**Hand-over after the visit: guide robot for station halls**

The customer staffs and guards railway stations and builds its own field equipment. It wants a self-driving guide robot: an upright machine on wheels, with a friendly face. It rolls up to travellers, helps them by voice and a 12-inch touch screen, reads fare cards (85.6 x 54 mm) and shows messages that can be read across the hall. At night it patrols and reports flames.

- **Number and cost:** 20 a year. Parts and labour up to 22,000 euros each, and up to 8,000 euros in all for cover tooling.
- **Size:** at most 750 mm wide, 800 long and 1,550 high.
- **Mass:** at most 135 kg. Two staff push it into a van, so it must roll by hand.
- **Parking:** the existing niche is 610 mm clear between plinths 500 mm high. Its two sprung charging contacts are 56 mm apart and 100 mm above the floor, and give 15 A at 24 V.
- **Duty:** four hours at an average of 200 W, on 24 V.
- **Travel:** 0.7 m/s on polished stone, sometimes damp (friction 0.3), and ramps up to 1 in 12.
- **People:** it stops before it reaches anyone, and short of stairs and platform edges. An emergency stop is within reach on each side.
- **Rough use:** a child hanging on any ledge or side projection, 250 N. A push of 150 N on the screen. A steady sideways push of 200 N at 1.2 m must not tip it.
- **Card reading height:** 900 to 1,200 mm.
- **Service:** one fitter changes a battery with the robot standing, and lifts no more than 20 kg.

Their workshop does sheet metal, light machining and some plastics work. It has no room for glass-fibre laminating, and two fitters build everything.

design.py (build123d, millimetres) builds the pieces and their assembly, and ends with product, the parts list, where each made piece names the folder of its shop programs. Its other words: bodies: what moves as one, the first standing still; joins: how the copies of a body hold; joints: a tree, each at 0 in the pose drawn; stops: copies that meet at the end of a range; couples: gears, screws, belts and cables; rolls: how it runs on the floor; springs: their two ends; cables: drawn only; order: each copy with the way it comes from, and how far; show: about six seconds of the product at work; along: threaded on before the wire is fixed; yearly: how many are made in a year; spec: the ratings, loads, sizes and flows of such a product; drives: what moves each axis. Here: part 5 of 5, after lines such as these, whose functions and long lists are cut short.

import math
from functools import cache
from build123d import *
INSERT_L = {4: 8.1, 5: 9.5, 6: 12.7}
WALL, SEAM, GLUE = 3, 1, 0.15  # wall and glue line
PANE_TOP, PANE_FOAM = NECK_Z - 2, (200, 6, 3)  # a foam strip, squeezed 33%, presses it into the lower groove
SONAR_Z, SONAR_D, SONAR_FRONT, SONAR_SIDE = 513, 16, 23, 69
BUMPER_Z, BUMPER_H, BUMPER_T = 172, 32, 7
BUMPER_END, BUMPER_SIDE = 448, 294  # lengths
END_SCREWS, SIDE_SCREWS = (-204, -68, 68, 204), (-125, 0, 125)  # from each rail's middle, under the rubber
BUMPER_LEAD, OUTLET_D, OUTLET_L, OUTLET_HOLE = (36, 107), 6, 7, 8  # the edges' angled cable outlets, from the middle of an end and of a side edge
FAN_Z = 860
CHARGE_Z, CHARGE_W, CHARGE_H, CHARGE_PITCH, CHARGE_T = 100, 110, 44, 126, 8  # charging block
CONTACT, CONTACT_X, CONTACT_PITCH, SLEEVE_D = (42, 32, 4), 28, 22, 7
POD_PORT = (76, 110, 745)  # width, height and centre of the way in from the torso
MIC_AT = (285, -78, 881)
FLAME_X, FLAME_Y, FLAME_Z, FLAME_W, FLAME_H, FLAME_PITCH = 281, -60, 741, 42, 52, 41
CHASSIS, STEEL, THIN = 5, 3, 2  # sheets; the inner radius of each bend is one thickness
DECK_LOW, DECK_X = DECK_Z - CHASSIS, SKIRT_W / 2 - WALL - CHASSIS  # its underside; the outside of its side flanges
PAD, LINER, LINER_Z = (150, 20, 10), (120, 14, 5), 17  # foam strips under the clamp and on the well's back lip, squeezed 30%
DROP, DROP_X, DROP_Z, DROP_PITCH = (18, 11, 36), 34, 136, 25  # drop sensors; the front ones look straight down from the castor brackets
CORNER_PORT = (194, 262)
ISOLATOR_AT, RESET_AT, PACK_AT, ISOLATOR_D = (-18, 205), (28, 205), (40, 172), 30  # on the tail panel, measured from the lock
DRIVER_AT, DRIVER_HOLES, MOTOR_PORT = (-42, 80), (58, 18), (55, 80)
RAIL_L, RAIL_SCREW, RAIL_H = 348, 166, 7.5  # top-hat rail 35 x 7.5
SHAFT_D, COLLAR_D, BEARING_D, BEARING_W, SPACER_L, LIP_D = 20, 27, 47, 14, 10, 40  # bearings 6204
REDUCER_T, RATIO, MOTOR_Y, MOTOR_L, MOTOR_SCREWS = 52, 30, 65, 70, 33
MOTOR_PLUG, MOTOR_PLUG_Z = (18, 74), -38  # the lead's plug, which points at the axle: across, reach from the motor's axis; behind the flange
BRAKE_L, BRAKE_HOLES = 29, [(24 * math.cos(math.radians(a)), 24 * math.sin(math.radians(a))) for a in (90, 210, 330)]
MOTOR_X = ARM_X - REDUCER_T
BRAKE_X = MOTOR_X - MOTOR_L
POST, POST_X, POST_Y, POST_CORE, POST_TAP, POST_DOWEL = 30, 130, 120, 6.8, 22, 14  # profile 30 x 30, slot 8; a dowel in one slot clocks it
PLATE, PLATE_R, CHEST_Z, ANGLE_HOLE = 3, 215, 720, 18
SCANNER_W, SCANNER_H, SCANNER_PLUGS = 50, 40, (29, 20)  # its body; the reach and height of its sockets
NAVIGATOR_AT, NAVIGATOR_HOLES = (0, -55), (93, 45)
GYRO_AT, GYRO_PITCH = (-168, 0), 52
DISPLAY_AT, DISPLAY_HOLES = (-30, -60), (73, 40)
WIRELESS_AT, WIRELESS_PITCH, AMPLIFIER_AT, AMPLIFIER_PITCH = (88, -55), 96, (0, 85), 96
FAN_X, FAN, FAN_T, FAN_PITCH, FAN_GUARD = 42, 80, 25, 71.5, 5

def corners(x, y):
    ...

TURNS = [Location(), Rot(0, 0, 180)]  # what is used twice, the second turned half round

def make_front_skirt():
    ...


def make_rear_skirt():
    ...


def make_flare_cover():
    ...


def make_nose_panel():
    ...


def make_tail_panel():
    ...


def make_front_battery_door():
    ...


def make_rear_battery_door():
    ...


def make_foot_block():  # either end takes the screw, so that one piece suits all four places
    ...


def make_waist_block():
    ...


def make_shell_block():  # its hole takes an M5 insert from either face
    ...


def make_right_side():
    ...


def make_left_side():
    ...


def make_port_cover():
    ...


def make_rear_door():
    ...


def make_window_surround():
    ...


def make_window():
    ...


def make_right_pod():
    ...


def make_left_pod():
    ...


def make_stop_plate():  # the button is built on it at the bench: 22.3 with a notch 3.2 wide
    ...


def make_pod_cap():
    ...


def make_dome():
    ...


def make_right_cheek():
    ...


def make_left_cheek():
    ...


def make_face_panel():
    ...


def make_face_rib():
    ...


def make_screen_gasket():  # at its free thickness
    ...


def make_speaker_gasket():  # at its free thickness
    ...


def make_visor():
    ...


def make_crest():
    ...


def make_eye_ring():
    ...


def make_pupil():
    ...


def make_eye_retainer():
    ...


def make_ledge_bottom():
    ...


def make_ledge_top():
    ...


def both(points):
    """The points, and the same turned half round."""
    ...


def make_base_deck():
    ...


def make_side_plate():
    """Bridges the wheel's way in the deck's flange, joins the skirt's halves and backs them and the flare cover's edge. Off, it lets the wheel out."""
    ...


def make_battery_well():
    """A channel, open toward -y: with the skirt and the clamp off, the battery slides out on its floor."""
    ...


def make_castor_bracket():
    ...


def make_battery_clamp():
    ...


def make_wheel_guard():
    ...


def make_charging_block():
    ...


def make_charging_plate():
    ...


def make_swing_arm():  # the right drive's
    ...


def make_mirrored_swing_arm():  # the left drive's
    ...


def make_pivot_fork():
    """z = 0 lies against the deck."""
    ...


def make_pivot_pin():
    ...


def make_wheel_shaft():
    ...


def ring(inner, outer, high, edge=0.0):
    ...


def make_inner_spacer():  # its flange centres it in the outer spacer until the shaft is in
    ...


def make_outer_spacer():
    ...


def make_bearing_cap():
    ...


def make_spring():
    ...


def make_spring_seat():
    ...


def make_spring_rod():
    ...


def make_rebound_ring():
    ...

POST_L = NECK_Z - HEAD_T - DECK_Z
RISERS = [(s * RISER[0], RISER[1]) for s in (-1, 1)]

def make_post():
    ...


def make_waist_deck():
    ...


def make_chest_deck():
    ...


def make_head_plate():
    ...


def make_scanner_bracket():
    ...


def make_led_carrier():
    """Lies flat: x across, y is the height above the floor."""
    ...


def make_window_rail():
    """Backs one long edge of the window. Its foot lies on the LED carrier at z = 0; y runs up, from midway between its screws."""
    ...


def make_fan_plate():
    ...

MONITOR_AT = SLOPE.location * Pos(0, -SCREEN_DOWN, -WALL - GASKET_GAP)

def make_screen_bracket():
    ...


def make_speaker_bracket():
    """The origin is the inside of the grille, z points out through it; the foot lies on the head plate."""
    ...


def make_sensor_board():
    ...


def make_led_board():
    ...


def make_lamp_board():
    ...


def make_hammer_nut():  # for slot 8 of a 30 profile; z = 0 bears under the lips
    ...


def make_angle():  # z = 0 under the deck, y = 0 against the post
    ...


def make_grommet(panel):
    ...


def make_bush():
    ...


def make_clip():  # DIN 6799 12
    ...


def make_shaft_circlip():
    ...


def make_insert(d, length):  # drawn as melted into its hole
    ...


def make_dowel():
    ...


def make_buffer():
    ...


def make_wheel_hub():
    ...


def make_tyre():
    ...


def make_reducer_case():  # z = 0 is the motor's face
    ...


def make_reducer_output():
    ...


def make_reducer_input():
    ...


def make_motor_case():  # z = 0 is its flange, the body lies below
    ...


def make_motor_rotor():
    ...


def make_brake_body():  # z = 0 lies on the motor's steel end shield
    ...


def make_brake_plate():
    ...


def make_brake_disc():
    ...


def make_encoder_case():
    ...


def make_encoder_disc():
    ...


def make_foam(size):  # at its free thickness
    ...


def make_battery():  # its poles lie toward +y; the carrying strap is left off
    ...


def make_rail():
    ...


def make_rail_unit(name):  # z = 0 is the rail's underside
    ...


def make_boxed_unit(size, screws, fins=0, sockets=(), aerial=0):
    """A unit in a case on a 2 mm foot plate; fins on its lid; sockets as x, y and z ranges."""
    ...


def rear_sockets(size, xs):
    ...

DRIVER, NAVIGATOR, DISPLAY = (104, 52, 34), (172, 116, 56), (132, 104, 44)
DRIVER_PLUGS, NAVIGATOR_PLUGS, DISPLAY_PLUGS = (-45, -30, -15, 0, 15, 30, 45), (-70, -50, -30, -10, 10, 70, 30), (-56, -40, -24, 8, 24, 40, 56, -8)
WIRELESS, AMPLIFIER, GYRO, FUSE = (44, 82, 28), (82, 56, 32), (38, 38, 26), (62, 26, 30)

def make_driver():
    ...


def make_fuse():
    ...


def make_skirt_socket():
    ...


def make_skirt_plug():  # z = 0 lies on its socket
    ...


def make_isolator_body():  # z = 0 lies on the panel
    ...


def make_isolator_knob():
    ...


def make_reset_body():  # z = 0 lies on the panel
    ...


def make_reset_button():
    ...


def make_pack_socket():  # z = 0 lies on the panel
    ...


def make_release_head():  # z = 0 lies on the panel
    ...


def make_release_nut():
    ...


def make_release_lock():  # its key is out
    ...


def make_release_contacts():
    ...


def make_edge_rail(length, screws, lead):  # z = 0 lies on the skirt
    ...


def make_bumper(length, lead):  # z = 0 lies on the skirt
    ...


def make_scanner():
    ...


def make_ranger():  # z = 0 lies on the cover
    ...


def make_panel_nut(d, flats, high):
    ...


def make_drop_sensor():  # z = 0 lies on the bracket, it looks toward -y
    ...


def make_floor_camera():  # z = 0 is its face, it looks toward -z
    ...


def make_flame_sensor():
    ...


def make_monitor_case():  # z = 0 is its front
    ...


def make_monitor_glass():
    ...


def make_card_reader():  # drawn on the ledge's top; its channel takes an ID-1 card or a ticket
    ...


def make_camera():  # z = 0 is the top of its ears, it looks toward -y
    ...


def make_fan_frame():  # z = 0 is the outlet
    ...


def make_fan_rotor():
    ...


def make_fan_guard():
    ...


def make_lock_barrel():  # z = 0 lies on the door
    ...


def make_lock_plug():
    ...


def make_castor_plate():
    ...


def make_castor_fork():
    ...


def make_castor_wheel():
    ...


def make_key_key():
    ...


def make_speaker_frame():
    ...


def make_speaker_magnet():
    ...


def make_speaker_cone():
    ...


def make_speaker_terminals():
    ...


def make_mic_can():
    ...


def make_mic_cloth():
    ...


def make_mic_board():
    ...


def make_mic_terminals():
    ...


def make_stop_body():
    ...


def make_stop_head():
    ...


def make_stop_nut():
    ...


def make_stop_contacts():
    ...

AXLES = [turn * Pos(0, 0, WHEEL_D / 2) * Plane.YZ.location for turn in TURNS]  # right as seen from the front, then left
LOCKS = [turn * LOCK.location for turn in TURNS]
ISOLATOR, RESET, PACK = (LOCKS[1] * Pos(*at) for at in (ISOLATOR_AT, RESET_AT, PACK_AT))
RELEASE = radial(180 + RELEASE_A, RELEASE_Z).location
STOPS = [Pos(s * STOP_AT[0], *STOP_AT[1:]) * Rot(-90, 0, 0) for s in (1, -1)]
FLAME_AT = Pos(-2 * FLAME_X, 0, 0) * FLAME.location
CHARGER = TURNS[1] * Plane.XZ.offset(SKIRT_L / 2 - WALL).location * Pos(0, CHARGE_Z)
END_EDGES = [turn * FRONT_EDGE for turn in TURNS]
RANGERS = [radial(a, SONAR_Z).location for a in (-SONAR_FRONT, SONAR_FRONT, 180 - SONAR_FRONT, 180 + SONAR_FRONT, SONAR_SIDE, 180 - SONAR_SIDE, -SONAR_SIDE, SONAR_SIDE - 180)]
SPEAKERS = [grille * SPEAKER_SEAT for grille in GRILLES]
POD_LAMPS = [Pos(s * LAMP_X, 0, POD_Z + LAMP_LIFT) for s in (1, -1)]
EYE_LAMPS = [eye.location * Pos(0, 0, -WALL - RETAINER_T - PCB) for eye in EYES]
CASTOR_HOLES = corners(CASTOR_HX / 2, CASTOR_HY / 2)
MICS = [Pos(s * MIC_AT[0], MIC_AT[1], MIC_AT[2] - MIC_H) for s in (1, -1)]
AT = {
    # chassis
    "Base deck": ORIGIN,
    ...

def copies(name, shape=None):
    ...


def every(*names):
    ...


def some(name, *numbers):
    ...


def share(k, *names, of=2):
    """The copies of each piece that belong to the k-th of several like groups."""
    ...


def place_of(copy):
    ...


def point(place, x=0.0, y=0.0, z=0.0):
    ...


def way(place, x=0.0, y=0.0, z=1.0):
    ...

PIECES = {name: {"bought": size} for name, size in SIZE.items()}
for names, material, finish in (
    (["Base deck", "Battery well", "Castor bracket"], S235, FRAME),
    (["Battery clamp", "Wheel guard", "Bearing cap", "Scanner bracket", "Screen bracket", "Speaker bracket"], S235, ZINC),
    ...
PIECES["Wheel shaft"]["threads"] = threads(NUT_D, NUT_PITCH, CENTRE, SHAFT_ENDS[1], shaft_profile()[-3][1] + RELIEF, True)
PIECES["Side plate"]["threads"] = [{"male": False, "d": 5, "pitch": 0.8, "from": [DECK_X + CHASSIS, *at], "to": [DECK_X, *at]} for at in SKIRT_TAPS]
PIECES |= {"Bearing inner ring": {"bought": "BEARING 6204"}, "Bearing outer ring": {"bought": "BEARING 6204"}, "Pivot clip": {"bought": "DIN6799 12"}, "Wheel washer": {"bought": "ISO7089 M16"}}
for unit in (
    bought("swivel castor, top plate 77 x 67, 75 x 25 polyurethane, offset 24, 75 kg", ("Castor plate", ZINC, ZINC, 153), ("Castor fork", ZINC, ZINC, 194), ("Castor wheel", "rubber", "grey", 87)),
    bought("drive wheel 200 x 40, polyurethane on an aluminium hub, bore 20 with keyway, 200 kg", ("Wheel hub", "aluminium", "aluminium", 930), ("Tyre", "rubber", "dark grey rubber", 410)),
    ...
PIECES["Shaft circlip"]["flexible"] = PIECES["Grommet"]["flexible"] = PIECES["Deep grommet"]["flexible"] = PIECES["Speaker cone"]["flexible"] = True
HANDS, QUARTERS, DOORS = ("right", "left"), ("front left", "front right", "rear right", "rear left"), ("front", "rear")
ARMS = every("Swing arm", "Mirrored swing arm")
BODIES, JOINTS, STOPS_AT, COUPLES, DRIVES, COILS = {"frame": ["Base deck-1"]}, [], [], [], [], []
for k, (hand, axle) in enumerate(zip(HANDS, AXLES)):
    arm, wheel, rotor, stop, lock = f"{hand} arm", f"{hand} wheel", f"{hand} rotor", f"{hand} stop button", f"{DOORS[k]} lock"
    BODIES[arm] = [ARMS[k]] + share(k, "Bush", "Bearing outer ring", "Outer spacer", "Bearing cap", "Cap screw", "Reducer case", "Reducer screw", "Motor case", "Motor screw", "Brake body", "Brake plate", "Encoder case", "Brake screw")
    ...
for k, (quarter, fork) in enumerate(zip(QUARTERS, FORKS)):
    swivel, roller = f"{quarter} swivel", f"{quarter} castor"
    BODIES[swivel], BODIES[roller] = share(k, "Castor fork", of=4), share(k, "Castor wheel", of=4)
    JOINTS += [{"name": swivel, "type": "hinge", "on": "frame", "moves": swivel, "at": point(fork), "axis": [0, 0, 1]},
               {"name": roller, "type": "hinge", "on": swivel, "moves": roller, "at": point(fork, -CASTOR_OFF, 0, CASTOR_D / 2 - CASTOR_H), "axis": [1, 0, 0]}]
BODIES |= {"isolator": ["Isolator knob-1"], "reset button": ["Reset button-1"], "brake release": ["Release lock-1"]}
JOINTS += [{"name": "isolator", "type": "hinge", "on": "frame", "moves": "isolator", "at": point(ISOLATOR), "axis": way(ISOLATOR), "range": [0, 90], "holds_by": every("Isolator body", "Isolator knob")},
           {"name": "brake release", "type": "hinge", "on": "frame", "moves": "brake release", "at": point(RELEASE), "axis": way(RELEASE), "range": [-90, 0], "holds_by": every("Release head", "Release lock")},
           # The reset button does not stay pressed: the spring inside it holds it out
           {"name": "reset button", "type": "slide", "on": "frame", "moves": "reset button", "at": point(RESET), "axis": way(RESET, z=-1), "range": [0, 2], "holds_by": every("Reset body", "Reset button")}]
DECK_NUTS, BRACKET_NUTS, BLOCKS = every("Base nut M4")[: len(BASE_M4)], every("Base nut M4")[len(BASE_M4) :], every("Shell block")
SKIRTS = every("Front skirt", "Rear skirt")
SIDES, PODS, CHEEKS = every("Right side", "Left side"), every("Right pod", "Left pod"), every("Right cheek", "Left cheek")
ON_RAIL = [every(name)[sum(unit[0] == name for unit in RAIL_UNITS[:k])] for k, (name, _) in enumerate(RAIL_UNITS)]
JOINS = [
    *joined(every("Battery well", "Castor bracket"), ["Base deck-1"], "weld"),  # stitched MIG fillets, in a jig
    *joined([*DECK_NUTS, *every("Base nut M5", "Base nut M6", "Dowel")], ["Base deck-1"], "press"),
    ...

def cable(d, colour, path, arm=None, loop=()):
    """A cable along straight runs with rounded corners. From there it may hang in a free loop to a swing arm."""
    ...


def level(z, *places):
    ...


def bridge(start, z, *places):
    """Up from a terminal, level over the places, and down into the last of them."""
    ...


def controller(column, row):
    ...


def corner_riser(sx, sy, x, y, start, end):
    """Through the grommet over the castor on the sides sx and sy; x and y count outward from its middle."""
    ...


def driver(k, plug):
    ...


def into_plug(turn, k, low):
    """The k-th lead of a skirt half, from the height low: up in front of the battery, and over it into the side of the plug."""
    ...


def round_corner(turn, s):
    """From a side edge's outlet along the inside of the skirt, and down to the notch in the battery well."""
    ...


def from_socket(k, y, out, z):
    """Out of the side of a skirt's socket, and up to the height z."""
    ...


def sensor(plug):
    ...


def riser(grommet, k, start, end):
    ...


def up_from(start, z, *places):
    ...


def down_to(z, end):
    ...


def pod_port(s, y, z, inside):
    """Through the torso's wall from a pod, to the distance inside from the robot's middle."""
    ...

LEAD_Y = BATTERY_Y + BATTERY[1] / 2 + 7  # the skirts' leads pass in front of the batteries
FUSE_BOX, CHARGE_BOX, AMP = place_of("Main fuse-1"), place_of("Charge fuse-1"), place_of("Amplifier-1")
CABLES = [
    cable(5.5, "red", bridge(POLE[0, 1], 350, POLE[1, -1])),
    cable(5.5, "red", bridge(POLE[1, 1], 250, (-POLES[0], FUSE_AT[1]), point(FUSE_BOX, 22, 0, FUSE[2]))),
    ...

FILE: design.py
for k, s in enumerate((1, -1)):  # the right side, then the left
    arm, axle, port, up, turn = f"{HANDS[k]} arm", AXLES[k], both([MOTOR_PORT])[k], RISERS[1 - k], TURNS[k]
    plug, inward = point(axle, MOTOR_PLUG[1] - MOTOR_Y, 0, MOTOR_X + MOTOR_PLUG_Z), (0, -s, 0)
    brake, encoder = point(axle, -MOTOR_Y, 28, BRAKE_X - 14), point(axle, -MOTOR_Y, 25, BRAKE_X - BRAKE_L - 10)
    CABLES += [
        cable(6.5, "orange", [*up_from(driver(k, 6), 262), *riser(port, 5 * k + 4, 262, DECK_LOW - 2)], arm, [(point(turn, 58, 52, 88), inward), (plug, inward)]),
        *[cable(d, colour, [*up_from(driver(k, way_out), z), *riser(port, (5 * k + at) % 10, z, DECK_LOW - 2)], arm,
                [(point(turn, x, 30, 140), (-0.4 * s, -s, 0)), ((end[0] + 7 * s, end[1] + 17 * s, end[2] + 18), (-0.4 * s, -s, 0)), (end, (0, 0, -1))])
          for d, colour, way_out, z, at, x, end in ((3, "black", 5, 274, 1, 46, brake), (4, "green", 4, 284, 8, 26, encoder))],
        cable(3, "yellow", [*round_corner(turn, 1), *into_plug(turn, 0, 112)]),
        cable(3, "yellow", [*round_corner(turn, -1), point(turn, -76, -LEAD_Y, 112), point(turn, -76, -LEAD_Y, 144), *into_plug(turn, 3, 144)]),
        cable(3, "yellow", [point(END_EDGES[k], BUMPER_LEAD[0] + OUTLET_D / 2, 0, -WALL - 2), point(END_EDGES[k], BUMPER_LEAD[0] + 20, 0, -WALL - 2), *into_plug(turn, 4, BUMPER_Z + 22)]),
        cable(4, ("red", "black")[k], [point(CHARGER, *at) for at in ((s * (CONTACT_X + CONTACT_PITCH / 2), 2, -CHARGE_T - 10), (s * (CONTACT_X + CONTACT_PITCH / 2), 18 + 14 * k, -CHARGE_T - 10))]
              + into_plug(TURNS[1], 1 + k, CHARGE_Z + 18 + 14 * k)),
        cable(4, "yellow", [*from_socket(k, 8, 28, 292), *level(292, (s * 158, -s * 150), (s * 158, -s * 58), (s * 20, -s * 58)), *down_to(292, controller(3, 3 * k))]),
        cable(4, "yellow", [point(STOPS[k], 0, 19, -39), point(STOPS[k], 0, 46, -39), *pod_port(s, 8, 0, 185), (s * 185, 8, 620), (s * 140, 84, 620), *riser(up, 11, 620, 400 + 8 * k), *down_to(400 + 8 * k, controller(2, 2 - 2 * k))]),
        cable(4, "grey", [point(POD_LAMPS[k]), point(POD_LAMPS[k], z=-110), *pod_port(s, 0, 8, 172), (s * 172, 0, 604), *level(604, (s * 70, 60)), *down_to(604, sensor(f"Lamp {3 - k}"))]),
        cable(3, "black", [point(MICS[k]), point(MICS[k], z=-70), (s * 280, -8, POD_PORT[2]), (s * 160, -8, POD_PORT[2]), point(AMP, s * 90, -15, 16), point(AMP, s * AMPLIFIER[0] / 2, -15, 16)]),
        cable(4, "grey", [point(EYE_LAMPS[1 - k]), point(EYE_LAMPS[1 - k], z=-30), point(EYE_LAMPS[1 - k], 0, -140, -30), *riser(up, 5, 1020, 596), *down_to(596, sensor(f"Lamp {4 - 3 * k}"))]),
        cable(3, "black", [point(SPEAKERS[1 - k], 0, -22.5, -19), point(SPEAKERS[1 - k], 0, -22.5, -42), *level(1005, (s * 126, 30)), *riser(up, 2 + 7 * k, 1005, 782), *down_to(782, point(AMP, s * 18, 15, AMPLIFIER[2]))]),
        cable(3, "black", [(s * FAN_X, POST_Y + 8, FAN_Z - FAN / 2), (s * FAN_X, POST_Y + 8, 790), (s * 80, POST_Y + 12, 790), *riser(up, 4 + 2 * k, 790, 578), *down_to(578, sensor(f"Fan {2 - k}"))]),
    ]
CABLES.append(cable(3, "grey", [point(FLAME_AT), point(FLAME_AT, 0, 0, -25), (-FLAME_X, 0, POD_PORT[2] - 8), (-198, 0, POD_PORT[2] - 8), (-198, 0, 572), *down_to(572, sensor("Flame"))]))
for k, at in enumerate(sorted(RANGERS, key=lambda at: at.position.X)):
    CABLES.append(cable(3, "grey", [point(at, z=-22), *bridge(point(at, z=-45), 541 + 4 * (abs(at.position.Y) < 200) + 8 * (at.position.Y > 0), sensor(f"Ranger {k + 1}"))]))
for at, way_in in zip(AT["Drop sensor"], ((2, 1), (4, 0), (4, 3), (2, 3))):
    sx, sy = (math.copysign(1, v) for v in tuple(at.position)[:2])
    top, out = (point(at, 0, DROP[2] / 2 + by, DROP[1] / 2) for by in (0, 12))
    under = [out, (sx * 220, CORNER_PORT[1] + 6, out[2])] if sy > 0 else level(out[2], out, (sx * 134, out[1]), (sx * 134, -CORNER_PORT[1] - 6))
    CABLES.append(cable(3, "yellow", [top, *under, *corner_riser(sx, sy, -8, 6, out[2], 250),
                                      *level(283, (sx * 170, sy * 150), (sx * 170, sy * 66), (sx * 22, sy * 66)), *down_to(283, controller(*way_in))]))

# ---------------------------------------------------------------- order of assembly

UP, DOWN, FRONT, BACK = [0, 0, 1], [0, 0, -1], [0, -1, 0], [0, 1, 0]


def put(what, side=None, travel=40):
    return [{"put": what, **({"from": side, "travel": travel} if side else {})}]


def fit(what, travel=40, own=(0, 0, 1)):
    """Steps for copies that each come in along an axis of their own, such as screws."""
    ways = {}
    for copy in what:
        ways.setdefault(tuple(way(place_of(copy), *own)), []).append(copy)
    return [step for side, alike in ways.items() for step in put(alike, list(side), travel)]


def lead(what, *path):
    """A step whose copies leave their place by several straight moves."""
    return [{"put": what, "path": [list(move) for move in path]}]


def group(name, steps, side=None, travel=0, path=None):
    return [{"group": name, "steps": steps}, {"put": [f"@{name}"], **({"path": path} if path else {"from": side, "travel": travel})}]


BEHIND = (0, 0, -1)


def drive_steps(k):
    mine, out = lambda *names: share(k, *names), way(AXLES[k])
    inward = [-v for v in out]
    bearings = list(zip(mine("Bearing inner ring"), mine("Bearing outer ring")))
    return group(f"{HANDS[k]} drive", [
        *put([ARMS[k]]), *fit(mine("Bush")), *put(list(bearings[0]), out, 50), *fit(mine("Inner spacer", "Outer spacer")), *put(list(bearings[1]), out),
        *fit(mine("Bearing cap")), *fit(mine("Cap screw")), *fit(mine("Wheel shaft"), 110), *fit(mine("Shaft circlip"), 70, BEHIND), *fit(mine("Key"), 15),
        *put(mine("Reducer case", "Reducer output", "Reducer input"), inward, 70), *fit(mine("Reducer screw"), 60),
        *put(mine("Motor case", "Motor rotor"), inward), *fit(mine("Motor screw"), 70), *put(mine("Brake body", "Brake plate", "Brake disc"), inward, 60),
        *put(mine("Encoder case", "Encoder disc"), inward), *fit(mine("Brake screw"), 55), *put(mine("Wheel hub", "Tyre"), out, 70), *fit(mine("Wheel washer")), *fit(mine("Wheel nut")),
        *put(mine("Pivot fork"), UP, 50), *fit(mine("Pivot pin"), 90), *fit(mine("Pivot clip"), 20, (-1, 0, 0))], DOWN, 220)


def rangers(numbers):
    return [*fit(some("Ranger", *numbers)), *fit(some("Panel nut", *numbers))]


def side_steps(k):
    mine, out = lambda *names: share(k, *names), way(AXLES[k])
    port = (-120 * out[0], 0, 0)
    pod = [
        *put([PODS[k]]), *fit(mine("Pod insert", "Lamp insert", "Stop insert"), 15),
        *lead(mine("Microphone can", "Microphone cloth", "Microphone board", "Microphone terminals"), (0, 0, -30), (-20 * out[0], -MIC_AT[1], 0), (0, 0, POD_PORT[2] + 30 - MIC_AT[2]), port),
        *group(f"{HANDS[k]} stop", [*put(mine("Stop plate")), *put(mine("Stop button body", "Stop button head"), BACK), *put(mine("Stop button nut"), FRONT), *put(mine("Stop button contacts"), FRONT)], BACK, 60),
        *fit(mine("Stop plate screw")),
        *([*fit(every("Flame sensor insert"), 60), *fit(["Flame sensor-1"], 60), *fit(every("Flame sensor screw"), 60)] if k else []),
        *fit([f"Lamp board-{k + 1}"]), *fit(mine("Lamp screw")), *put(mine("Pod cap"), UP)]
    lugs = (1 + 2 * k, 2 + 2 * k, 5 + 2 * k, 6 + 2 * k)
    return group(f"{HANDS[k]} side", [
        *put([SIDES[k]]), *fit(some("Shell block", *lugs), 20, (0, 1, 0)), *fit([*some("Side insert", *lugs), *mine("Port insert")], 15), *rangers((5 + 2 * k, 6 + 2 * k)),
        *fit(mine("Port cover")), *fit(mine("Port screw")), *group(f"{HANDS[k]} pod", pod, out, 60), *fit(mine("Pod washer")), *fit(mine("Pod screw"))], out, 200)


def skirt_steps(k):
    mine = lambda *names: share(k, *names)
    charger = [*put(["Charging block-1"], FRONT), *fit(every("Contact sleeve")), *fit(every("Charging plate")), *fit(every("Contact screw", "Charging block screw")),
               *fit(every("Charging washer"), 15), *fit(every("Charging nut"), 15)]
    return group(f"{DOORS[k]} skirt", [*put([SKIRTS[k]]), *fit(mine("Edge insert"), 15), *(charger if k else []),
                                       *fit(mine("End rail", "Side rail")), *fit(mine("Edge screw")), *fit(mine("End bumper", "Side bumper"))], (FRONT, BACK)[k], 360)


def base_cover_steps(k):  # the door goes in locked, before its panel; in use it is unlocked and swung out with the panel in place
    mine, turn = lambda *names: share(k, *names), TURNS[k]
    door, panel = every("Front battery door", "Rear battery door")[k], every("Nose panel", "Tail panel")[k]
    tail = [*fit(every("Tail insert")), *lead(["Scanner-2"], (0, 0, -SCANNER_H - 2), (0, 100, 0)), *fit(share(1, "Scanner screw")),
            *put(every("Isolator body", "Isolator knob"), way(ISOLATOR), 60), *put(every("Reset body", "Reset button", "Pack socket"), way(RESET)), *fit(["Isolator nut-1", "Panel nut-9", "Panel nut-10"], 60),
            *put(every("Release head", "Release lock"), way(RELEASE)), *fit(every("Release nut")), *fit(every("Release contacts"), 30, BEHIND)]
    slide, lift = way(LOCKS[k], 0, 20, 0), [0, 0, 30]
    return [
        *group(f"{DOORS[k]} battery door", [*put([door]), *put(mine("Lock barrel"), way(LOCKS[k])), *fit(mine("Lock nut"), 20), *put(mine("Lock plug"), way(LOCKS[k], z=-1))], path=[slide, way(turn, 0, -120, 0)]),
        *group(f"{DOORS[k]} panel", [*put([panel]), *rangers((1 + 2 * k, 2 + 2 * k)), *(tail if k else [])], path=[way(LOCKS[k], 0, 12, 0) if k else lift, way(turn, 0, -160, 0)])]


SLOT_NUTS, SLOT_SCREWS, GROMMETS = every("Slot nut"), every("Slot screw"), every("Grommet")
ORDER = [
    *put(["Base deck-1"]), *fit([*DECK_NUTS, *every("Base nut M5", "Base nut M6")], 50), *put(every("Battery well"), DOWN, 170),
    *[step for k, quarter in enumerate(QUARTERS) for step in group(f"{quarter} bracket", [*put([f"Castor bracket-{k + 1}"]), *fit(BRACKET_NUTS[2 * k : 2 * k + 2], 20)], DOWN, 170)],
    *put(every("Dowel"), UP), *fit(every("Deep grommet")[:-2], 10),
    *put(every("Post"), UP), *fit(share(0, "Post screw")),
    *put(every("Buffer", "Spring rod"), DOWN), *fit(every("Buffer nut")), *fit(share(0, "Rod screw")), *put(every("Spring seat"), DOWN, 140), *put(every("Spring"), DOWN, 140),
    *drive_steps(0), *drive_steps(1), *fit(every("Fork screw")), *put(every("Rebound ring"), DOWN), *fit(every("Rod washer")), *fit(share(1, "Rod screw")),
    *[step for k in range(4) for step in put(share(k, "Castor plate", "Castor fork", "Castor wheel", of=4), DOWN)],
    *[step for s in (-1, 1) for step in lead([bolt for bolt, at in zip(every("Castor bolt"), CASTOR_HOLES * 4) if s * at[0] > 0], (0, 0, -22), (6 * s, 0, 0), (0, 0, -100))],
    *[step for s in (-1, 1) for step in lead([nut for nut in every("Castor nut") if s * place_of(nut).position.X > 0], (0, 0, 15), (200 * s, 0, 0))],
    *group("rail", [*put(["Rail-1"]), *[step for unit in ON_RAIL for step in put([unit], [1, 0, 0], RAIL_L)]], UP, 800), *fit(every("Rail screw")),
    *fit(every("Motor driver", "Main fuse", "Charge fuse", "Skirt socket", "Wheel guard"), 30), *fit(share(0, "Drop sensor"), 30), *put(share(1, "Drop sensor"), DOWN, 200),
    *fit(every("Base screw", "Drop sensor screw"), 25), *[step for k, s in enumerate((1, -1)) for step in lead(share(k, "Drop sensor nut"), (-110 * s, 0, 0), (0, 0, -200))],
    *fit(every("Side plate"), 40, (1, 0, 0)), *fit(every("Side plate screw")),
    *put(every("Battery liner"), UP, 180),
    *[step for k in (8, 0, 10, 4, 12, 14) for step in put(SLOT_NUTS[k : k + (4 if k < 8 else 2)], UP, POST_L)],
    *group("scanner", [*put(["Scanner bracket-1"]), *put(["Scanner-1"], UP), *fit(share(0, "Scanner screw"))], FRONT, 60), *fit(SLOT_SCREWS[8:10], 20),
    *fit(share(0, "Angle"), 15, (0, 1, 0)), *fit(SLOT_SCREWS[:4], 30),
    *group("waist deck", [*put(["Waist deck-1"]), *fit(every("Waist nut M4", "Waist nut M5"), 10), *fit(every("Sensor standoff"), 15, BEHIND), *fit(GROMMETS[:2], 10),
                          *fit(every("Navigation computer", "Gyro", "Sensor board")), *fit(every("Waist screw", "Sensor board screw"))], UP, 500), *fit(share(0, "Angle screw")),
    *fit(share(1, "Angle"), 15, (0, 1, 0)), *fit(SLOT_SCREWS[4:8], 30),
    *group("chest deck", [*put(["Chest deck-1"]), *fit(every("Chest nut"), 10), *fit(GROMMETS[2:], 10), *fit(every("Display computer", "Wireless unit", "Amplifier")), *fit(every("Chest screw"))], UP, 260),
    *fit(share(1, "Angle screw")),
    *group("LED columns", [*put(["LED carrier-1"]), *fit(every("LED standoff"), 30, BEHIND), *fit(every("Carrier nut"), 10), *fit(every("LED board")), *fit(every("LED board screw"))], FRONT, 60),
    *fit(every("Window rail"), 60), *fit(SLOT_SCREWS[10:14], 60),
    *group("fans", [*put(["Fan plate-1"]), *fit(every("Fan nut"), 10), *[step for k in (0, 1) for step in put(share(k, "Fan frame", "Fan rotor"), FRONT)], *fit(every("Fan guard")), *fit(every("Fan screw"))], BACK, 60), *fit(SLOT_SCREWS[14:], 20),
    *group("head plate", [*put(["Head plate-1"]), *fit(every("Head nut M4", "Head nut M5"), 10), *fit(every("Deep grommet")[-2:], 10)], UP, 60), *fit(share(1, "Post screw")),
    *side_steps(0), *side_steps(1), *fit(every("Side screw"), 100),
    *[step for k in (0, 1) for step in group(f"{HANDS[k]} flare", [*put(share(k, "Flare cover")), *put(share(k, "Foot block", "Waist block"), DOWN)], way(AXLES[k]), 200)],
    *fit(every("Foot screw"), 200),
    *[step for k, end in enumerate((FRONT, BACK)) for step in (
        *put(share(k, "Battery"), end, 240), *group(f"{DOORS[k]} clamp", [*put(share(k, "Battery clamp")), *put(share(k, "Battery pad"), DOWN)], path=[[0, 0, 30], [0, 150 * end[1], 0]]))],
    *fit(every("Clamp screw"), 100),
    *skirt_steps(0), *skirt_steps(1), *fit(every("Skirt screw")), *fit(every("Skirt plug")),
    *base_cover_steps(0), *base_cover_steps(1), *fit(every("Panel screw", "Nose screw"), 100),
    *group("window", [*put(["Window surround-1"]), *put(["Window-1"], BACK)], UP, 440),
    *group("ledge bottom", [*put(["Ledge bottom-1"]), *put(["Window foam-1"], DOWN), *fit(every("Floor camera insert"), 15), *fit(["Floor camera-1"], 60), *fit(every("Floor camera screw"))], UP, 40), *fit(every("Ledge foot screw")),
    *group("ledge top", [*put(["Ledge top-1"]), *fit(every("Ledge insert", "Reader insert"), 15), *fit(["Card reader-1"], 20, BEHIND), *fit(every("Reader screw"), 15)], UP, 60), *fit(every("Ledge screw"), 70),
    *put(every("Speaker bracket"), UP), *fit(every("Speaker bracket screw"), 15),
    *[step for k, at in enumerate(SPEAKERS) for step in put(share(k, "Speaker frame", "Speaker magnet", "Speaker cone", "Speaker terminals"), way(at))], *fit(every("Speaker screw")), *fit(every("Speaker nut"), 30),
    *fit(every("Speaker gasket")),
    *group("screen", [*put(["Screen bracket-1"]), *put(["Screen case-1", "Screen glass-1"], way(MONITOR_AT)), *fit(every("Screen screw"), 15), *fit(every("Screen gasket"))], UP, 100),
    *fit(every("Screen bracket screw"), 250),
    *group("head", [
        *put(["Dome-1"]), *put(CHEEKS, FRONT),
        *group("face", [*put(["Face panel-1"]), *fit(every("Face rib"), 20), *fit(every("Eye ring"), 10), *fit(every("Pupil"), 15), *fit(every("Eye retainer"), 15, BEHIND), *fit(some("Lamp board", 3, 4), 15, BEHIND), *fit(every("Eye screw"))], FRONT, 260),
        *put(["Visor-1"], UP, 180),
        *group("crest", [*put(["Crest-1"]), *fit(every("Crest insert"), 10), *put(["Camera-1"], DOWN, 60), *fit(every("Camera screw"))], UP, 60), *fit(every("Crest screw"), 15)], UP, 260),
    *fit(every("Head screw")),
    *put(["Rear door-1"], BACK), *fit(every("Door screw")),
]

if __name__ == "__main__":
    assembly = Compound(children=[
        *copies("Base deck", make_base_deck()),  # Base deck
        *copies("Battery well", make_battery_well()),  # Battery well
        *copies("Castor bracket", make_castor_bracket()),  # Castor bracket
        *copies("Base nut M4"),  # Base nut M4
        *copies("Base nut M5"),  # Base nut M5
        *copies("Base nut M6"),  # Base nut M6
        *copies("Dowel", make_dowel()),  # Dowel
        *copies("Deep grommet", make_grommet(CHASSIS)),  # Deep grommet
        *copies("Castor plate", make_castor_plate()),  # Castor plate
        *copies("Castor fork", make_castor_fork()),  # Castor fork
        *copies("Castor wheel", make_castor_wheel()),  # Castor wheel
        *copies("Castor bolt"),  # Castor bolt
        *copies("Castor nut"),  # Castor nut
        *copies("Wheel guard", make_wheel_guard()),  # Wheel guard
        *copies("Side plate", make_side_plate()),  # Side plate
        *copies("Side plate screw"),  # Side plate screw
        *copies("Battery pad", make_foam(PAD)),  # Battery pad
        *copies("Battery liner", make_foam(LINER)),  # Battery liner
        *copies("Battery", make_battery()),  # Battery
        *copies("Battery clamp", make_battery_clamp()),  # Battery clamp
        *copies("Clamp screw"),  # Clamp screw
        *copies("Mirrored swing arm", make_mirrored_swing_arm()),  # Mirrored swing arm
        *copies("Swing arm", make_swing_arm()),  # Swing arm
        *copies("Bush", make_bush()),  # Bush
        *copies("Bearing inner ring", ring(SHAFT_D, 28.6, BEARING_W, 0.5)),  # Bearing inner ring
        *copies("Bearing outer ring", ring(29.2, BEARING_D, BEARING_W, 0.3)),  # Bearing outer ring
        *copies("Inner spacer", make_inner_spacer()),  # Inner spacer
        *copies("Outer spacer", make_outer_spacer()),  # Outer spacer
        *copies("Bearing cap", make_bearing_cap()),  # Bearing cap
        *copies("Cap screw"),  # Cap screw
        *copies("Wheel shaft", make_wheel_shaft()),  # Wheel shaft
        *copies("Shaft circlip", make_shaft_circlip()),  # Shaft circlip
        *copies("Key", make_key_key()),  # Key
        *copies("Reducer case", make_reducer_case()),  # Reducer case
        *copies("Reducer output", make_reducer_output()),  # Reducer output
        *copies("Reducer input", make_reducer_input()),  # Reducer input
        *copies("Reducer screw"),  # Reducer screw
        *copies("Motor case", make_motor_case()),  # Motor case
        *copies("Motor rotor", make_motor_rotor()),  # Motor rotor
        *copies("Motor screw"),  # Motor screw
        *copies("Brake body", make_brake_body()),  # Brake body
        *copies("Brake plate", make_brake_plate()),  # Brake plate
        *copies("Brake disc", make_brake_disc()),  # Brake disc
        *copies("Encoder case", make_encoder_case()),  # Encoder case
        *copies("Encoder disc", make_encoder_disc()),  # Encoder disc
        *copies("Brake screw"),  # Brake screw
        *copies("Wheel hub", make_wheel_hub()),  # Wheel hub
        *copies("Tyre", make_tyre()),  # Tyre
        *copies("Wheel washer", ring(17, 30, 3)),  # Wheel washer
        *copies("Wheel nut"),  # Wheel nut
        *copies("Pivot fork", make_pivot_fork()),  # Pivot fork
        *copies("Pivot pin", make_pivot_pin()),  # Pivot pin
        *copies("Pivot clip", make_clip()),  # Pivot clip
        *copies("Fork screw"),  # Fork screw
        *copies("Buffer", make_buffer()),  # Buffer
        *copies("Buffer nut"),  # Buffer nut
        *copies("Spring rod", make_spring_rod()),  # Spring rod
        *copies("Spring seat", make_spring_seat()),  # Spring seat
        *copies("Spring", make_spring()),  # Spring
        *copies("Rebound ring", make_rebound_ring()),  # Rebound ring
        *copies("Rod washer", ring(8.4, 30, 2)),  # Rod washer
        *copies("Rod screw"),  # Rod screw
        *copies("Rail", make_rail()),  # Rail
        *copies("Rail stop", make_rail_unit("Rail stop")),  # Rail stop
        *copies("Distribution block", make_rail_unit("Distribution block")),  # Distribution block
        *copies("Contactor", make_rail_unit("Contactor")),  # Contactor
        *copies("Safety controller", make_rail_unit("Safety controller")),  # Safety controller
        *copies("Safety extension", make_rail_unit("Safety extension")),  # Safety extension
        *copies("Charge diode", make_rail_unit("Charge diode")),  # Charge diode
        *copies("Battery guard", make_rail_unit("Battery guard")),  # Battery guard
        *copies("Converter 5V", make_rail_unit("Converter 5V")),  # Converter 5V
        *copies("Converter 12V", make_rail_unit("Converter 12V")),  # Converter 12V
        *copies("Rail screw"),  # Rail screw
        *copies("Motor driver", make_driver()),  # Motor driver
        *copies("Main fuse", make_fuse()),  # Main fuse
        *copies("Charge fuse", make_fuse()),  # Charge fuse
        *copies("Skirt socket", make_skirt_socket()),  # Skirt socket
        *copies("Drop sensor", make_drop_sensor()),  # Drop sensor
        *copies("Drop sensor screw"),  # Drop sensor screw
        *copies("Drop sensor nut"),  # Drop sensor nut
        *copies("Base screw"),  # Base screw
        *copies("Post", make_post()),  # Post
        *copies("Post screw"),  # Post screw
        *copies("Slot nut", make_hammer_nut()),  # Slot nut
        *copies("Slot screw"),  # Slot screw
        *copies("Angle", make_angle()),  # Angle
        *copies("Angle screw"),  # Angle screw
        *copies("Grommet", make_grommet(PLATE)),  # Grommet
        *copies("Scanner bracket", make_scanner_bracket()),  # Scanner bracket
        *copies("Scanner", make_scanner()),  # Scanner
        *copies("Scanner screw"),  # Scanner screw
        *copies("Waist deck", make_waist_deck()),  # Waist deck
        *copies("Waist nut M4"),  # Waist nut M4
        *copies("Waist nut M5"),  # Waist nut M5
        *copies("Sensor standoff"),  # Sensor standoff
        *copies("Sensor board", make_sensor_board()),  # Sensor board
        *copies("Sensor board screw"),  # Sensor board screw
        *copies("Navigation computer", make_boxed_unit(NAVIGATOR, corners(*NAVIGATOR_HOLES), 16, rear_sockets(NAVIGATOR, NAVIGATOR_PLUGS))),  # Navigation computer
        *copies("Gyro", make_boxed_unit(GYRO, both([(0, GYRO_PITCH / 2)]))),  # Gyro
        *copies("Waist screw"),  # Waist screw
        *copies("Chest deck", make_chest_deck()),  # Chest deck
        *copies("Chest nut"),  # Chest nut
        *copies("Display computer", make_boxed_unit(DISPLAY, corners(*DISPLAY_HOLES), 12, rear_sockets(DISPLAY, DISPLAY_PLUGS))),  # Display computer

        *copies("Wireless unit", make_boxed_unit(WIRELESS, both([(0, WIRELESS_PITCH / 2)]), 0, rear_sockets(WIRELESS, (-13, 13)), 110)),  # Wireless unit
        *copies("Amplifier", make_boxed_unit(AMPLIFIER, both([(AMPLIFIER_PITCH / 2, 0)]))),  # Amplifier
        *copies("Chest screw"),  # Chest screw
        *copies("LED carrier", make_led_carrier()),  # LED carrier
        *copies("Carrier nut"),  # Carrier nut
        *copies("Window rail", make_window_rail()),  # Window rail
        *copies("LED standoff"),  # LED standoff
        *copies("LED board", make_led_board()),  # LED board
        *copies("LED board screw"),  # LED board screw
        *copies("Fan plate", make_fan_plate()),  # Fan plate
        *copies("Fan nut"),  # Fan nut
        *copies("Fan frame", make_fan_frame()),  # Fan frame
        *copies("Fan rotor", make_fan_rotor()),  # Fan rotor
        *copies("Fan guard", make_fan_guard()),  # Fan guard
        *copies("Fan screw"),  # Fan screw
        *copies("Head plate", make_head_plate()),  # Head plate
        *copies("Head nut M4"),  # Head nut M4
        *copies("Head nut M5"),  # Head nut M5
        *copies("Speaker bracket", make_speaker_bracket()),  # Speaker bracket
        *copies("Speaker bracket screw"),  # Speaker bracket screw
        *copies("Speaker frame", make_speaker_frame()),  # Speaker frame
        *copies("Speaker magnet", make_speaker_magnet()),  # Speaker magnet
        *copies("Speaker cone", make_speaker_cone()),  # Speaker cone
        *copies("Speaker terminals", make_speaker_terminals()),  # Speaker terminals
        *copies("Speaker screw"),  # Speaker screw
        *copies("Speaker nut"),  # Speaker nut
        *copies("Speaker gasket", make_speaker_gasket()),  # Speaker gasket
        *copies("Screen bracket", make_screen_bracket()),  # Screen bracket
        *copies("Screen bracket screw"),  # Screen bracket screw
        *copies("Screen case", make_monitor_case()),  # Screen case
        *copies("Screen glass", make_monitor_glass()),  # Screen glass
        *copies("Screen gasket", make_screen_gasket()),  # Screen gasket
        *copies("Screen screw"),  # Screen screw
        *copies("Front skirt", make_front_skirt()),  # Front skirt
        *copies("Rear skirt", make_rear_skirt()),  # Rear skirt
        *copies("Charging block", make_charging_block()),  # Charging block
        *copies("Charging plate", make_charging_plate()),  # Charging plate
        *copies("Contact screw"),  # Contact screw
        *copies("Charging block screw"),  # Charging block screw
        *copies("Contact sleeve", ring(4.3, SLEEVE_D, CHARGE_T + WALL)),  # Contact sleeve
        *copies("Charging washer", ring(4.3, 12, 1)),  # Charging washer
        *copies("Charging nut"),  # Charging nut
        *copies("End rail", make_edge_rail(BUMPER_END, END_SCREWS, BUMPER_LEAD[0])),  # End rail
        *copies("Side rail", make_edge_rail(BUMPER_SIDE, SIDE_SCREWS, BUMPER_LEAD[1])),  # Side rail
        *copies("Edge insert"),  # Edge insert
        *copies("Edge screw"),  # Edge screw
        *copies("End bumper", make_bumper(BUMPER_END, BUMPER_LEAD[0])),  # End bumper
        *copies("Side bumper", make_bumper(BUMPER_SIDE, BUMPER_LEAD[1])),  # Side bumper
        *copies("Skirt screw"),  # Skirt screw
        *copies("Skirt plug", make_skirt_plug()),  # Skirt plug
        *copies("Flare cover", make_flare_cover()),  # Flare cover
        *copies("Foot block", make_foot_block()),  # Foot block
        *copies("Foot screw"),  # Foot screw
        *copies("Waist block", make_waist_block()),  # Waist block
        *copies("Front battery door", make_front_battery_door()),  # Front battery door
        *copies("Rear battery door", make_rear_battery_door()),  # Rear battery door
        *copies("Lock barrel", make_lock_barrel()),  # Lock barrel
        *copies("Lock plug", make_lock_plug()),  # Lock plug
        *copies("Lock nut", make_panel_nut(19, 22, 2.5)),  # Lock nut
        *copies("Nose panel", make_nose_panel()),  # Nose panel
        *copies("Tail panel", make_tail_panel()),  # Tail panel
        *copies("Tail insert", make_insert(5, INSERT_L[5])),  # Tail insert
        *copies("Panel screw"),  # Panel screw
        *copies("Nose screw"),  # Nose screw
        *copies("Ranger", make_ranger()),  # Ranger
        *copies("Isolator body", make_isolator_body()),  # Isolator body
        *copies("Isolator knob", make_isolator_knob()),  # Isolator knob
        *copies("Isolator nut", make_panel_nut(ISOLATOR_D, 36, 4)),  # Isolator nut
        *copies("Reset body", make_reset_body()),  # Reset body
        *copies("Reset button", make_reset_button()),  # Reset button
        *copies("Pack socket", make_pack_socket()),  # Pack socket
        *copies("Release head", make_release_head()),  # Release head
        *copies("Release lock", make_release_lock()),  # Release lock
        *copies("Release nut", make_release_nut()),  # Release nut
        *copies("Release contacts", make_release_contacts()),  # Release contacts
        *copies("Panel nut", make_panel_nut(SONAR_D, 19, 2.5)),  # Panel nut
        *copies("Right side", make_right_side()),  # Right side
        *copies("Left side", make_left_side()),  # Left side
        *copies("Shell block", make_shell_block()),  # Shell block
        *copies("Side insert", make_insert(5, INSERT_L[5])),  # Side insert
        *copies("Side screw"),  # Side screw
        *copies("Port cover", make_port_cover()),  # Port cover
        *copies("Port screw"),  # Port screw
        *copies("Port insert"),  # Port insert
        *copies("Right pod", make_right_pod()),  # Right pod
        *copies("Left pod", make_left_pod()),  # Left pod
        *copies("Pod insert", make_insert(6, INSERT_L[6])),  # Pod insert
        *copies("Pod washer", ring(6.4, 18, 1.6)),  # Pod washer
        *copies("Pod screw"),  # Pod screw
        *copies("Pod cap", make_pod_cap()),  # Pod cap
        *copies("Lamp board", make_lamp_board()),  # Lamp board
        *copies("Lamp insert"),  # Lamp insert
        *copies("Lamp screw"),  # Lamp screw
        *copies("Microphone can", make_mic_can()),  # Microphone can
        *copies("Microphone cloth", make_mic_cloth()),  # Microphone cloth
        *copies("Microphone board", make_mic_board()),  # Microphone board
        *copies("Microphone terminals", make_mic_terminals()),  # Microphone terminals
        *copies("Stop insert"),  # Stop insert
        *copies("Stop plate", make_stop_plate()),  # Stop plate
        *copies("Stop plate screw"),  # Stop plate screw
        *copies("Stop button body", make_stop_body()),  # Stop button body
        *copies("Stop button head", make_stop_head()),  # Stop button head
        *copies("Stop button nut", make_stop_nut()),  # Stop button nut
        *copies("Stop button contacts", make_stop_contacts()),  # Stop button contacts
        *copies("Flame sensor", make_flame_sensor()),  # Flame sensor
        *copies("Flame sensor insert"),  # Flame sensor insert
        *copies("Flame sensor screw"),  # Flame sensor screw
        *copies("Window surround", make_window_surround()),  # Window surround
        *copies("Window", make_window()),  # Window
        *copies("Rear door", make_rear_door()),  # Rear door
        *copies("Door screw"),  # Door screw
        *copies("Ledge bottom", make_ledge_bottom()),  # Ledge bottom
        *copies("Window foam", make_foam(PANE_FOAM)),  # Window foam
        *copies("Ledge foot screw"),  # Ledge foot screw
        *copies("Floor camera", make_floor_camera()),  # Floor camera
        *copies("Floor camera insert"),  # Floor camera insert
        *copies("Floor camera screw"),  # Floor camera screw
        *copies("Ledge top", make_ledge_top()),  # Ledge top
        *copies("Ledge insert", make_insert(4, INSERT_L[4])),  # Ledge insert
        *copies("Ledge screw"),  # Ledge screw
        *copies("Card reader", make_card_reader()),  # Card reader
        *copies("Reader insert"),  # Reader insert
        *copies("Reader screw"),  # Reader screw
        *copies("Dome", make_dome()),  # Dome
        *copies("Right cheek", make_right_cheek()),  # Right cheek
        *copies("Left cheek", make_left_cheek()),  # Left cheek
        *copies("Head screw"),  # Head screw
        *copies("Face panel", make_face_panel()),  # Face panel
        *copies("Face rib", make_face_rib()),  # Face rib
        *copies("Visor", make_visor()),  # Visor
        *copies("Eye ring", make_eye_ring()),  # Eye ring
        *copies("Pupil", make_pupil()),  # Pupil
        *copies("Eye retainer", make_eye_retainer()),  # Eye retainer
        *copies("Eye screw"),  # Eye screw
        *copies("Crest", make_crest()),  # Crest
        *copies("Crest insert"),  # Crest insert
        *copies("Crest screw"),  # Crest screw
        *copies("Camera", make_camera()),  # Camera
        *copies("Camera screw"),  # Camera screw
    ])

product = {
    "name": "Station guide robot",
    "yearly": 20,
    "pieces": PIECES,
    "bodies": BODIES,
    "joins": JOINS,
    "joints": JOINTS,
    "stops": STOPS_AT,
    "couples": COUPLES,
    "springs": COILS,
    "drives": DRIVES,
    "rolls": {"along": FRONT, "wheels": [*[[f"{hand} wheel", f"Tyre-{k + 1}"] for k, hand in enumerate(HANDS)], *[[f"{quarter} castor", f"Castor wheel-{k + 1}"] for k, quarter in enumerate(QUARTERS)]]},
    "cables": CABLES,
    "order": ORDER,
    "show": [{"move": {"roll": 700}, "seconds": 2}, {"light": True, "seconds": 1}, {"move": {f"{quarter} swivel": 180 for quarter in QUARTERS}, "seconds": 0.7}, {"move": {"roll": 200}, "seconds": 2.6}],
    "spec": {"size": [680, 700, 1370], "grams": 120000, "volts": 24, "watts": 200, "run_hours": 4,
             "loads": [{"on": "Ledge top-1", "newtons": 250, "way": DOWN}, {"on": "Right pod-1", "newtons": 250, "way": DOWN},  # a child hangs on it
                       {"on": "Screen glass-1", "newtons": 150, "way": way(MONITOR_AT, z=-1)}]},
}
